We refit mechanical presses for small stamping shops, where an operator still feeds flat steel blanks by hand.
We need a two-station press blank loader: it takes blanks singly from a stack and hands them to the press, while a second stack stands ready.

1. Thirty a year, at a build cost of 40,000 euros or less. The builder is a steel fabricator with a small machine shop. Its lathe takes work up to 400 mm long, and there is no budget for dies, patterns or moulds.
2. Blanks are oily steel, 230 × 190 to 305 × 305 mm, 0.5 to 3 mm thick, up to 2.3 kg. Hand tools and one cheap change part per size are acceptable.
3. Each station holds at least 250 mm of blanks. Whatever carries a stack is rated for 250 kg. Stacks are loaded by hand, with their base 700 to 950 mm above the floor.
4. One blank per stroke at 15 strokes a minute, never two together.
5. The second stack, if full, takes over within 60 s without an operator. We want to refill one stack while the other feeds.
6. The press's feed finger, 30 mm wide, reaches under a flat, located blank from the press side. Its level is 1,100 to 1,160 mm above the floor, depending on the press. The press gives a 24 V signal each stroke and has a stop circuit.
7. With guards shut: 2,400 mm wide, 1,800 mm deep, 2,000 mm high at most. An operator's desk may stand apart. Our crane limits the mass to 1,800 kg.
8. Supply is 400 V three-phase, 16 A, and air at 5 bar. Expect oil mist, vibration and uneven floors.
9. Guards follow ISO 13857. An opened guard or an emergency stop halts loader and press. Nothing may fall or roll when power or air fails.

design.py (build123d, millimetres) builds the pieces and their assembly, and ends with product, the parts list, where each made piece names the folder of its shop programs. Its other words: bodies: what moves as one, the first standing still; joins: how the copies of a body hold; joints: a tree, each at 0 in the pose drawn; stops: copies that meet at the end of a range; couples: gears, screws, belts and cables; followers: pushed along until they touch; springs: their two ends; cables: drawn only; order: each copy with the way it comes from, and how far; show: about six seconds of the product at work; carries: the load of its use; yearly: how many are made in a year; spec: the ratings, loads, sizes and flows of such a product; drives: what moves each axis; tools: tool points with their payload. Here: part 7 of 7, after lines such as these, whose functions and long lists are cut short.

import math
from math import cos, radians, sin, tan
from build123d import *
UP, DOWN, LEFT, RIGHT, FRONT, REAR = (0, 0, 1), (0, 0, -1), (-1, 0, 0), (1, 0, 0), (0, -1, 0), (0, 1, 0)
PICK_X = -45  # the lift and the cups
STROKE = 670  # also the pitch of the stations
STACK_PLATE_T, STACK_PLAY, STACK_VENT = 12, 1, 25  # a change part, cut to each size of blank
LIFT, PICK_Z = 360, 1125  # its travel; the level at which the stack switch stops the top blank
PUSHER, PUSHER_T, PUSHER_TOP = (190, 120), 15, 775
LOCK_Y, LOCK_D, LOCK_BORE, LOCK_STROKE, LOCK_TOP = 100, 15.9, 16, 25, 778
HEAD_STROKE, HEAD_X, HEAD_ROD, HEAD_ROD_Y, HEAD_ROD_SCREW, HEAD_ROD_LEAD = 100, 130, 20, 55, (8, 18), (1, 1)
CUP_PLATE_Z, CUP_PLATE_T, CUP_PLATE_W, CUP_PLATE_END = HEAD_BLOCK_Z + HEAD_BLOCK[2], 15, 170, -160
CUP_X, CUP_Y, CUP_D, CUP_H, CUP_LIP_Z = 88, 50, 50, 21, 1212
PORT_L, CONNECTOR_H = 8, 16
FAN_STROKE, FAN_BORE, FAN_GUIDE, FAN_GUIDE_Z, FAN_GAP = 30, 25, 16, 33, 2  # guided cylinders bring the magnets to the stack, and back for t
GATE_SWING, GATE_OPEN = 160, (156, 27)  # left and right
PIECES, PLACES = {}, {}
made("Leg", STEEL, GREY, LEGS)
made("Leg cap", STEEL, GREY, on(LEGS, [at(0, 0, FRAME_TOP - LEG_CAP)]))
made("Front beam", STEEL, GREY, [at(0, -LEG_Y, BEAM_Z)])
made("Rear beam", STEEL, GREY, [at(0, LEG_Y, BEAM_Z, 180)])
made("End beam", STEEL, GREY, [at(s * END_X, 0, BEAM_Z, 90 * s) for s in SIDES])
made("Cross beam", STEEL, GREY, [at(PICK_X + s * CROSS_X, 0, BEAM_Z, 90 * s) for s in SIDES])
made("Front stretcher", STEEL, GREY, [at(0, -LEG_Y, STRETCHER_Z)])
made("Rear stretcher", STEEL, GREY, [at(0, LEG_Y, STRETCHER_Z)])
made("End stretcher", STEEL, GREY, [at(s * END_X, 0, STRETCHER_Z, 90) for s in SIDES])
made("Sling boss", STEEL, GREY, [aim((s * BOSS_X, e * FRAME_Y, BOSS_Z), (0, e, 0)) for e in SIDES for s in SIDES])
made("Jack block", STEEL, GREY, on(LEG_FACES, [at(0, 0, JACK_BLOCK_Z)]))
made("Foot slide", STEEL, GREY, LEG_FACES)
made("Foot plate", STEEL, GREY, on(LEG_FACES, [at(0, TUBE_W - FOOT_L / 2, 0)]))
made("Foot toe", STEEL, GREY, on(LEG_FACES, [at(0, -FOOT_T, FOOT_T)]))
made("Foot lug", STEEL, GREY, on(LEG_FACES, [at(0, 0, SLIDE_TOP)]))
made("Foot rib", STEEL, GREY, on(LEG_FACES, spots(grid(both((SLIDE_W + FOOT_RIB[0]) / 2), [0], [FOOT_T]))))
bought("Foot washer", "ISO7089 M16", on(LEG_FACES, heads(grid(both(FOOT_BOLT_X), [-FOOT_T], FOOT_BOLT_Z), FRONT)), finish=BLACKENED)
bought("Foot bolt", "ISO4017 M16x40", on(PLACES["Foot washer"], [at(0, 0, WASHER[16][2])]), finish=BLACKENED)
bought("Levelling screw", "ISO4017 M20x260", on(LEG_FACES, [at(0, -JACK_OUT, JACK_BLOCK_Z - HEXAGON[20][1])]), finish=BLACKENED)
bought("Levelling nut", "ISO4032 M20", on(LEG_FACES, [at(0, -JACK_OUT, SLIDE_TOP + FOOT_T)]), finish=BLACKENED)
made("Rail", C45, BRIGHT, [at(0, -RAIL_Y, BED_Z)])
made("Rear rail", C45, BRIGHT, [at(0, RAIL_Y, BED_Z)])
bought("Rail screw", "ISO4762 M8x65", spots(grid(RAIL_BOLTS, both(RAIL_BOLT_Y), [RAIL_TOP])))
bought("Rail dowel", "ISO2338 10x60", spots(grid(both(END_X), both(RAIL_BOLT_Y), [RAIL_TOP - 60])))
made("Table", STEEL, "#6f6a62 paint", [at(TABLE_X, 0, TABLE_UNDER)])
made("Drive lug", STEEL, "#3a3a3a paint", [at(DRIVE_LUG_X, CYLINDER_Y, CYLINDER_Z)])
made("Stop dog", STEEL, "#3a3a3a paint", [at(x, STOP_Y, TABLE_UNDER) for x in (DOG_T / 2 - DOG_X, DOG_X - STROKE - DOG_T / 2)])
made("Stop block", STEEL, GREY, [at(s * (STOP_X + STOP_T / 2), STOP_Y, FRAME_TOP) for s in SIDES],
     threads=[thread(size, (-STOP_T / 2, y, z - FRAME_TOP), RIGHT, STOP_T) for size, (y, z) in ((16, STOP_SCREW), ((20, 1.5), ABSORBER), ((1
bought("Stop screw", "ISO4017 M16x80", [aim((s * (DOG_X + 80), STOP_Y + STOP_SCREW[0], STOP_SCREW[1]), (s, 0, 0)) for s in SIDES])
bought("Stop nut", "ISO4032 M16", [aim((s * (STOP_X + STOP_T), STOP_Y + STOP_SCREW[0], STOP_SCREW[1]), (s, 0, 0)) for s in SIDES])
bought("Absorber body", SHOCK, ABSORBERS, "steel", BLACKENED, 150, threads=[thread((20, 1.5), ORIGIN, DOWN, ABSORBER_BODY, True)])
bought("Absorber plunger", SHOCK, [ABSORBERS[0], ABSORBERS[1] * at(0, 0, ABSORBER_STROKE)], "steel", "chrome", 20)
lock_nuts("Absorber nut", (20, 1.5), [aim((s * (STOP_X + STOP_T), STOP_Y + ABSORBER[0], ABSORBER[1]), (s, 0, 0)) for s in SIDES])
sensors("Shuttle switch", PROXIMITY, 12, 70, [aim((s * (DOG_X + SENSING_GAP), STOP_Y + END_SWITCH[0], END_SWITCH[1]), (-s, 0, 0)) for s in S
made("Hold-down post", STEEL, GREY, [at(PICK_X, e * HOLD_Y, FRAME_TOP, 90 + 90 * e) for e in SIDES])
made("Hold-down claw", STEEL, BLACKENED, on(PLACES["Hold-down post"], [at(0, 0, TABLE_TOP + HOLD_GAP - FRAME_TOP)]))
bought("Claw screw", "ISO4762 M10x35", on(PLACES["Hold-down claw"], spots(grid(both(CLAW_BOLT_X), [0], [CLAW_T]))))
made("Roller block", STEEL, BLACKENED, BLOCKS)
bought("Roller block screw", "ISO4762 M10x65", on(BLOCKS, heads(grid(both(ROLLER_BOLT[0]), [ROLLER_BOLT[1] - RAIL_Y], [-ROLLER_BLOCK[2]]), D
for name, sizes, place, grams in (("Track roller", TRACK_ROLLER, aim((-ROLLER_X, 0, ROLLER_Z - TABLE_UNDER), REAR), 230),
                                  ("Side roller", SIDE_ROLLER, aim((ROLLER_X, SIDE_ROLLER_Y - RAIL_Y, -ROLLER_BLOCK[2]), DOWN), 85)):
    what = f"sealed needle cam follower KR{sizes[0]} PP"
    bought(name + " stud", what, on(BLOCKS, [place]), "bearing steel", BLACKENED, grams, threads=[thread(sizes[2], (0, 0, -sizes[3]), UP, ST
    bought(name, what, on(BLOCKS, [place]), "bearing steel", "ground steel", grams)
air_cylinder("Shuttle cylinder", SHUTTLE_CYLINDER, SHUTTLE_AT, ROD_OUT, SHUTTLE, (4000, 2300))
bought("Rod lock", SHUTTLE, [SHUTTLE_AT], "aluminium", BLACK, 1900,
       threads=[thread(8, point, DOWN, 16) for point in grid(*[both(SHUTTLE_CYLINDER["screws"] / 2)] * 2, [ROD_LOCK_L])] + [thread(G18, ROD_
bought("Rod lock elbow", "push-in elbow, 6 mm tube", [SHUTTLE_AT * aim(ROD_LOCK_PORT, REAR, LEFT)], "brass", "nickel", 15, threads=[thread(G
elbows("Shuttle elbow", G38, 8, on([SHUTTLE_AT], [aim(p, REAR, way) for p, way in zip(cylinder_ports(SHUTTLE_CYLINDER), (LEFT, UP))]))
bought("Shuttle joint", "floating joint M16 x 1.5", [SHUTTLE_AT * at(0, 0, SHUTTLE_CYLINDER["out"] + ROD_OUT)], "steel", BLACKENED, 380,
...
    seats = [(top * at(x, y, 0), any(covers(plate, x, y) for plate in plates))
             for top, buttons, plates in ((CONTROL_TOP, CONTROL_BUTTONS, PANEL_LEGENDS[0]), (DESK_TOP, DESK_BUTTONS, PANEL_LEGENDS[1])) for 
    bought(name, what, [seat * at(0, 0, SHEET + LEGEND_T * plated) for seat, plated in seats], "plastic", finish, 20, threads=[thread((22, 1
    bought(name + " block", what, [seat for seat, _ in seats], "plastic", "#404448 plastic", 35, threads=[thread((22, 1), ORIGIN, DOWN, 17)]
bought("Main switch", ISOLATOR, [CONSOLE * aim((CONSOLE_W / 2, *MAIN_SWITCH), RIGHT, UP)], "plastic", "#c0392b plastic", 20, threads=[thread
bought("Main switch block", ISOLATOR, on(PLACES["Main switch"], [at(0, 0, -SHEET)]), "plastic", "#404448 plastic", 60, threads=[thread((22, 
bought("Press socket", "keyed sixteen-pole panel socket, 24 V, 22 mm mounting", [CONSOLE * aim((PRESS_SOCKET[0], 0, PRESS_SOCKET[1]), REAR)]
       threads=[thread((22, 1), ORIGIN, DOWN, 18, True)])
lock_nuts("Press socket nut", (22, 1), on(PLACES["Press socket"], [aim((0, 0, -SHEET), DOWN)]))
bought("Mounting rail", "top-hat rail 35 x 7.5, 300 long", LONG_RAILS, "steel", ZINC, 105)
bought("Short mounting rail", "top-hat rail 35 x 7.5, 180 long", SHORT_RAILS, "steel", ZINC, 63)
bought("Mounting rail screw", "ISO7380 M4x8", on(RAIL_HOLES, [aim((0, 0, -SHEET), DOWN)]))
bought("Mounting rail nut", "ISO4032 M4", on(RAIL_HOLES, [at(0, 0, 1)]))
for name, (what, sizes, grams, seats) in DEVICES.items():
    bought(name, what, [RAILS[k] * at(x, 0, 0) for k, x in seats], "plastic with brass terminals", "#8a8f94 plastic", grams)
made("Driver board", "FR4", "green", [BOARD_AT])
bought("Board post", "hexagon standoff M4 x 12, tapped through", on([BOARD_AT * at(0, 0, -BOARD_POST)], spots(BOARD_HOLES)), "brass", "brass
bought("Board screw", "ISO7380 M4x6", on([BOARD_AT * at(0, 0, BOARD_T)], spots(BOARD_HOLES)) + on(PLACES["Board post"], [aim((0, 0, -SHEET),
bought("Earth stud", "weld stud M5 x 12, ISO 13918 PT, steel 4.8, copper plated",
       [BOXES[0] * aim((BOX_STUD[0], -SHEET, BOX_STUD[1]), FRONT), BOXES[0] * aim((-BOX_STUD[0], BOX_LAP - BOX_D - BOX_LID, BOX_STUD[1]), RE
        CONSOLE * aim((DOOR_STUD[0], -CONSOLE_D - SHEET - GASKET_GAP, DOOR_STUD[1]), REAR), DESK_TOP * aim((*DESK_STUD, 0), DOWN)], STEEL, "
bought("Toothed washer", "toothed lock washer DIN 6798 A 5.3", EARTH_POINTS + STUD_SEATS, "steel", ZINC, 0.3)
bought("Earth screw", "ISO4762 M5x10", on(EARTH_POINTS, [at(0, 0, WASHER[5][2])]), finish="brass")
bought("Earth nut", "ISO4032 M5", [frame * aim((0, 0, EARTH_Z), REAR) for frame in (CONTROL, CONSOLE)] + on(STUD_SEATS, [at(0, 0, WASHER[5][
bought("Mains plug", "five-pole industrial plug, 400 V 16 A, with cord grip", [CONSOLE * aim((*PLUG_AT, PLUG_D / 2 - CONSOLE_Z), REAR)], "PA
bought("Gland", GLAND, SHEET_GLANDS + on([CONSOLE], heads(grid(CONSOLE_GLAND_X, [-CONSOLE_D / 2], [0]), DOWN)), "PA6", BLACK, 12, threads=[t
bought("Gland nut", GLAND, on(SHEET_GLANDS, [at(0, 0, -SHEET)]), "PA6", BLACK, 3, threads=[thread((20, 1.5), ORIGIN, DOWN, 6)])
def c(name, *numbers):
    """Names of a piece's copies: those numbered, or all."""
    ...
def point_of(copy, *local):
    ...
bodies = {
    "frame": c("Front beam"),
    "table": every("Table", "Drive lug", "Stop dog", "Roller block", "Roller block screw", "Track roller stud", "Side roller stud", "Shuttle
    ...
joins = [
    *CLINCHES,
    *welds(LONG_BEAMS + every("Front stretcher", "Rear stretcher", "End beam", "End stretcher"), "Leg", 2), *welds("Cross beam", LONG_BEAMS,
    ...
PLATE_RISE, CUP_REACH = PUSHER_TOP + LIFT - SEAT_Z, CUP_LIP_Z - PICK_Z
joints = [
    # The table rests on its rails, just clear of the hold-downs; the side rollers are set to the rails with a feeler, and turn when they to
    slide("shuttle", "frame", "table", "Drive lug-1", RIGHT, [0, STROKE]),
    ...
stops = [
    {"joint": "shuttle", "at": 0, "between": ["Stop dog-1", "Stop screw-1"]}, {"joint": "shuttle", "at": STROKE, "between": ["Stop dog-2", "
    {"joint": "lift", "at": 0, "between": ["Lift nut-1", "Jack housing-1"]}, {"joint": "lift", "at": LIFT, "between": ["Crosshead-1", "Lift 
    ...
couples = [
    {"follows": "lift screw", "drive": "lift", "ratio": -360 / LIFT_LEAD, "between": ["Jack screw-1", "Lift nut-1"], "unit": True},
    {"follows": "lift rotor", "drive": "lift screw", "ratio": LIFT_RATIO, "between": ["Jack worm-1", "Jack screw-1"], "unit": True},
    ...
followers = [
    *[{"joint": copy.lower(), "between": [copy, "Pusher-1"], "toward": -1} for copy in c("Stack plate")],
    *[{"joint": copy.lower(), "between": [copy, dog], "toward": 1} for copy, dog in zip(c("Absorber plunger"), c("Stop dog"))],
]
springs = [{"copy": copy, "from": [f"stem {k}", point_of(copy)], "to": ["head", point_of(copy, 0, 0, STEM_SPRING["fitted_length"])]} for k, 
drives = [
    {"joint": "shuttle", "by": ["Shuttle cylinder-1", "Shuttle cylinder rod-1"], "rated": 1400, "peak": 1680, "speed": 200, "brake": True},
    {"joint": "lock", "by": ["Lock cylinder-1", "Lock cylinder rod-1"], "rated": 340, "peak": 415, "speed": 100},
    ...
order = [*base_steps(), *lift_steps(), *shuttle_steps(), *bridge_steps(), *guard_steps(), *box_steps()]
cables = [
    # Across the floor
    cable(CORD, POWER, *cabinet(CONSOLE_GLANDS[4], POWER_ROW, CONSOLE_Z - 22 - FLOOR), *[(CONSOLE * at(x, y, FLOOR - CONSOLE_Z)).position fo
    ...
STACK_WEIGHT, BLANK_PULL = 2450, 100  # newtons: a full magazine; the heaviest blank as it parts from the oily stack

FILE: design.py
product = {
    "name": "Two-station press blank loader",
    "yearly": 30,
    "pieces": PIECES,
    "bodies": bodies,
    "joins": joins,
    "joints": joints,
    "stops": stops,
    "couples": couples,
    "followers": followers,
    "springs": springs,
    "drives": drives,
    "tools": [{"on": "Pusher-1", "at": point_of("Pusher-1"), "payload_kg": 250}, {"on": "Cup plate-1", "at": [PICK_X, 0, CUP_LIP_Z], "payload_kg": 2.3}],
    "carries": [{"on": [copy], "newtons": STACK_WEIGHT} for copy in c("Stack plate")],
    "cables": cables,
    "order": order,
    "show": [
        {"move": {"left gate": -GATE_OPEN[0], "right gate": -GATE_OPEN[1]}, "seconds": 1},
        {"move": {"shuttle": STROKE}, "seconds": 1.5},
        {"move": {"lock": LOCK_STROKE}, "seconds": 0.2},
        {"move": {"lift": PICK_Z - PUSHER_TOP - STACK_PLATE_T}, "seconds": 1.2},
        {"move": {"separator 1": FAN_STROKE, "separator 2": FAN_STROKE}, "seconds": 0.3},
        {"move": {"head": CUP_REACH}, "seconds": 0.4},
        {"move": {"head": HEAD_STROKE, **{f"stem {k}": HEAD_STROKE - CUP_REACH for k in range(1, 5)}}, "seconds": 0.2},
        {"move": {"head": CUP_REACH, **{f"stem {k}": 0 for k in range(1, 5)}}, "seconds": 0.2},
        {"move": {"head": 0}, "seconds": 0.5},
        {"move": {"outfeed": 1200}, "seconds": 1, "steady": True},
    ],
    "spec": {
        "grams": 1590000, "volts": 400, "watts": 700,
        "loads": [{"on": "Pusher-1", "newtons": STACK_WEIGHT, "way": list(DOWN)}, {"on": "Cup plate-1", "newtons": BLANK_PULL, "way": list(DOWN), "at": [PICK_X, 0, CUP_PLATE_Z]}],
        "work": [{"drive": "lift", "by": "motor", "out": "lift", "travel": LIFT, "newtons": STACK_WEIGHT, "rated": 5000},
                 {"drive": "shuttle", "by": "fluid", "out": "shuttle", "travel": STROKE, "newtons": 300, "rated": 1400},
                 {"drive": "head", "by": "fluid", "out": "head", "travel": HEAD_STROKE, "newtons": BLANK_PULL, "rated": 520}],
        "flows": [{"of": "air", "bar": 0.6, "in": point_of(cup, 0, 0, -12), "out": point_of(connector, 0, 0, CONNECTOR_H - 3), "bore": 3.5} for cup, connector in zip(c("Cup fitting"), c("Stem connector"))],
    },
}
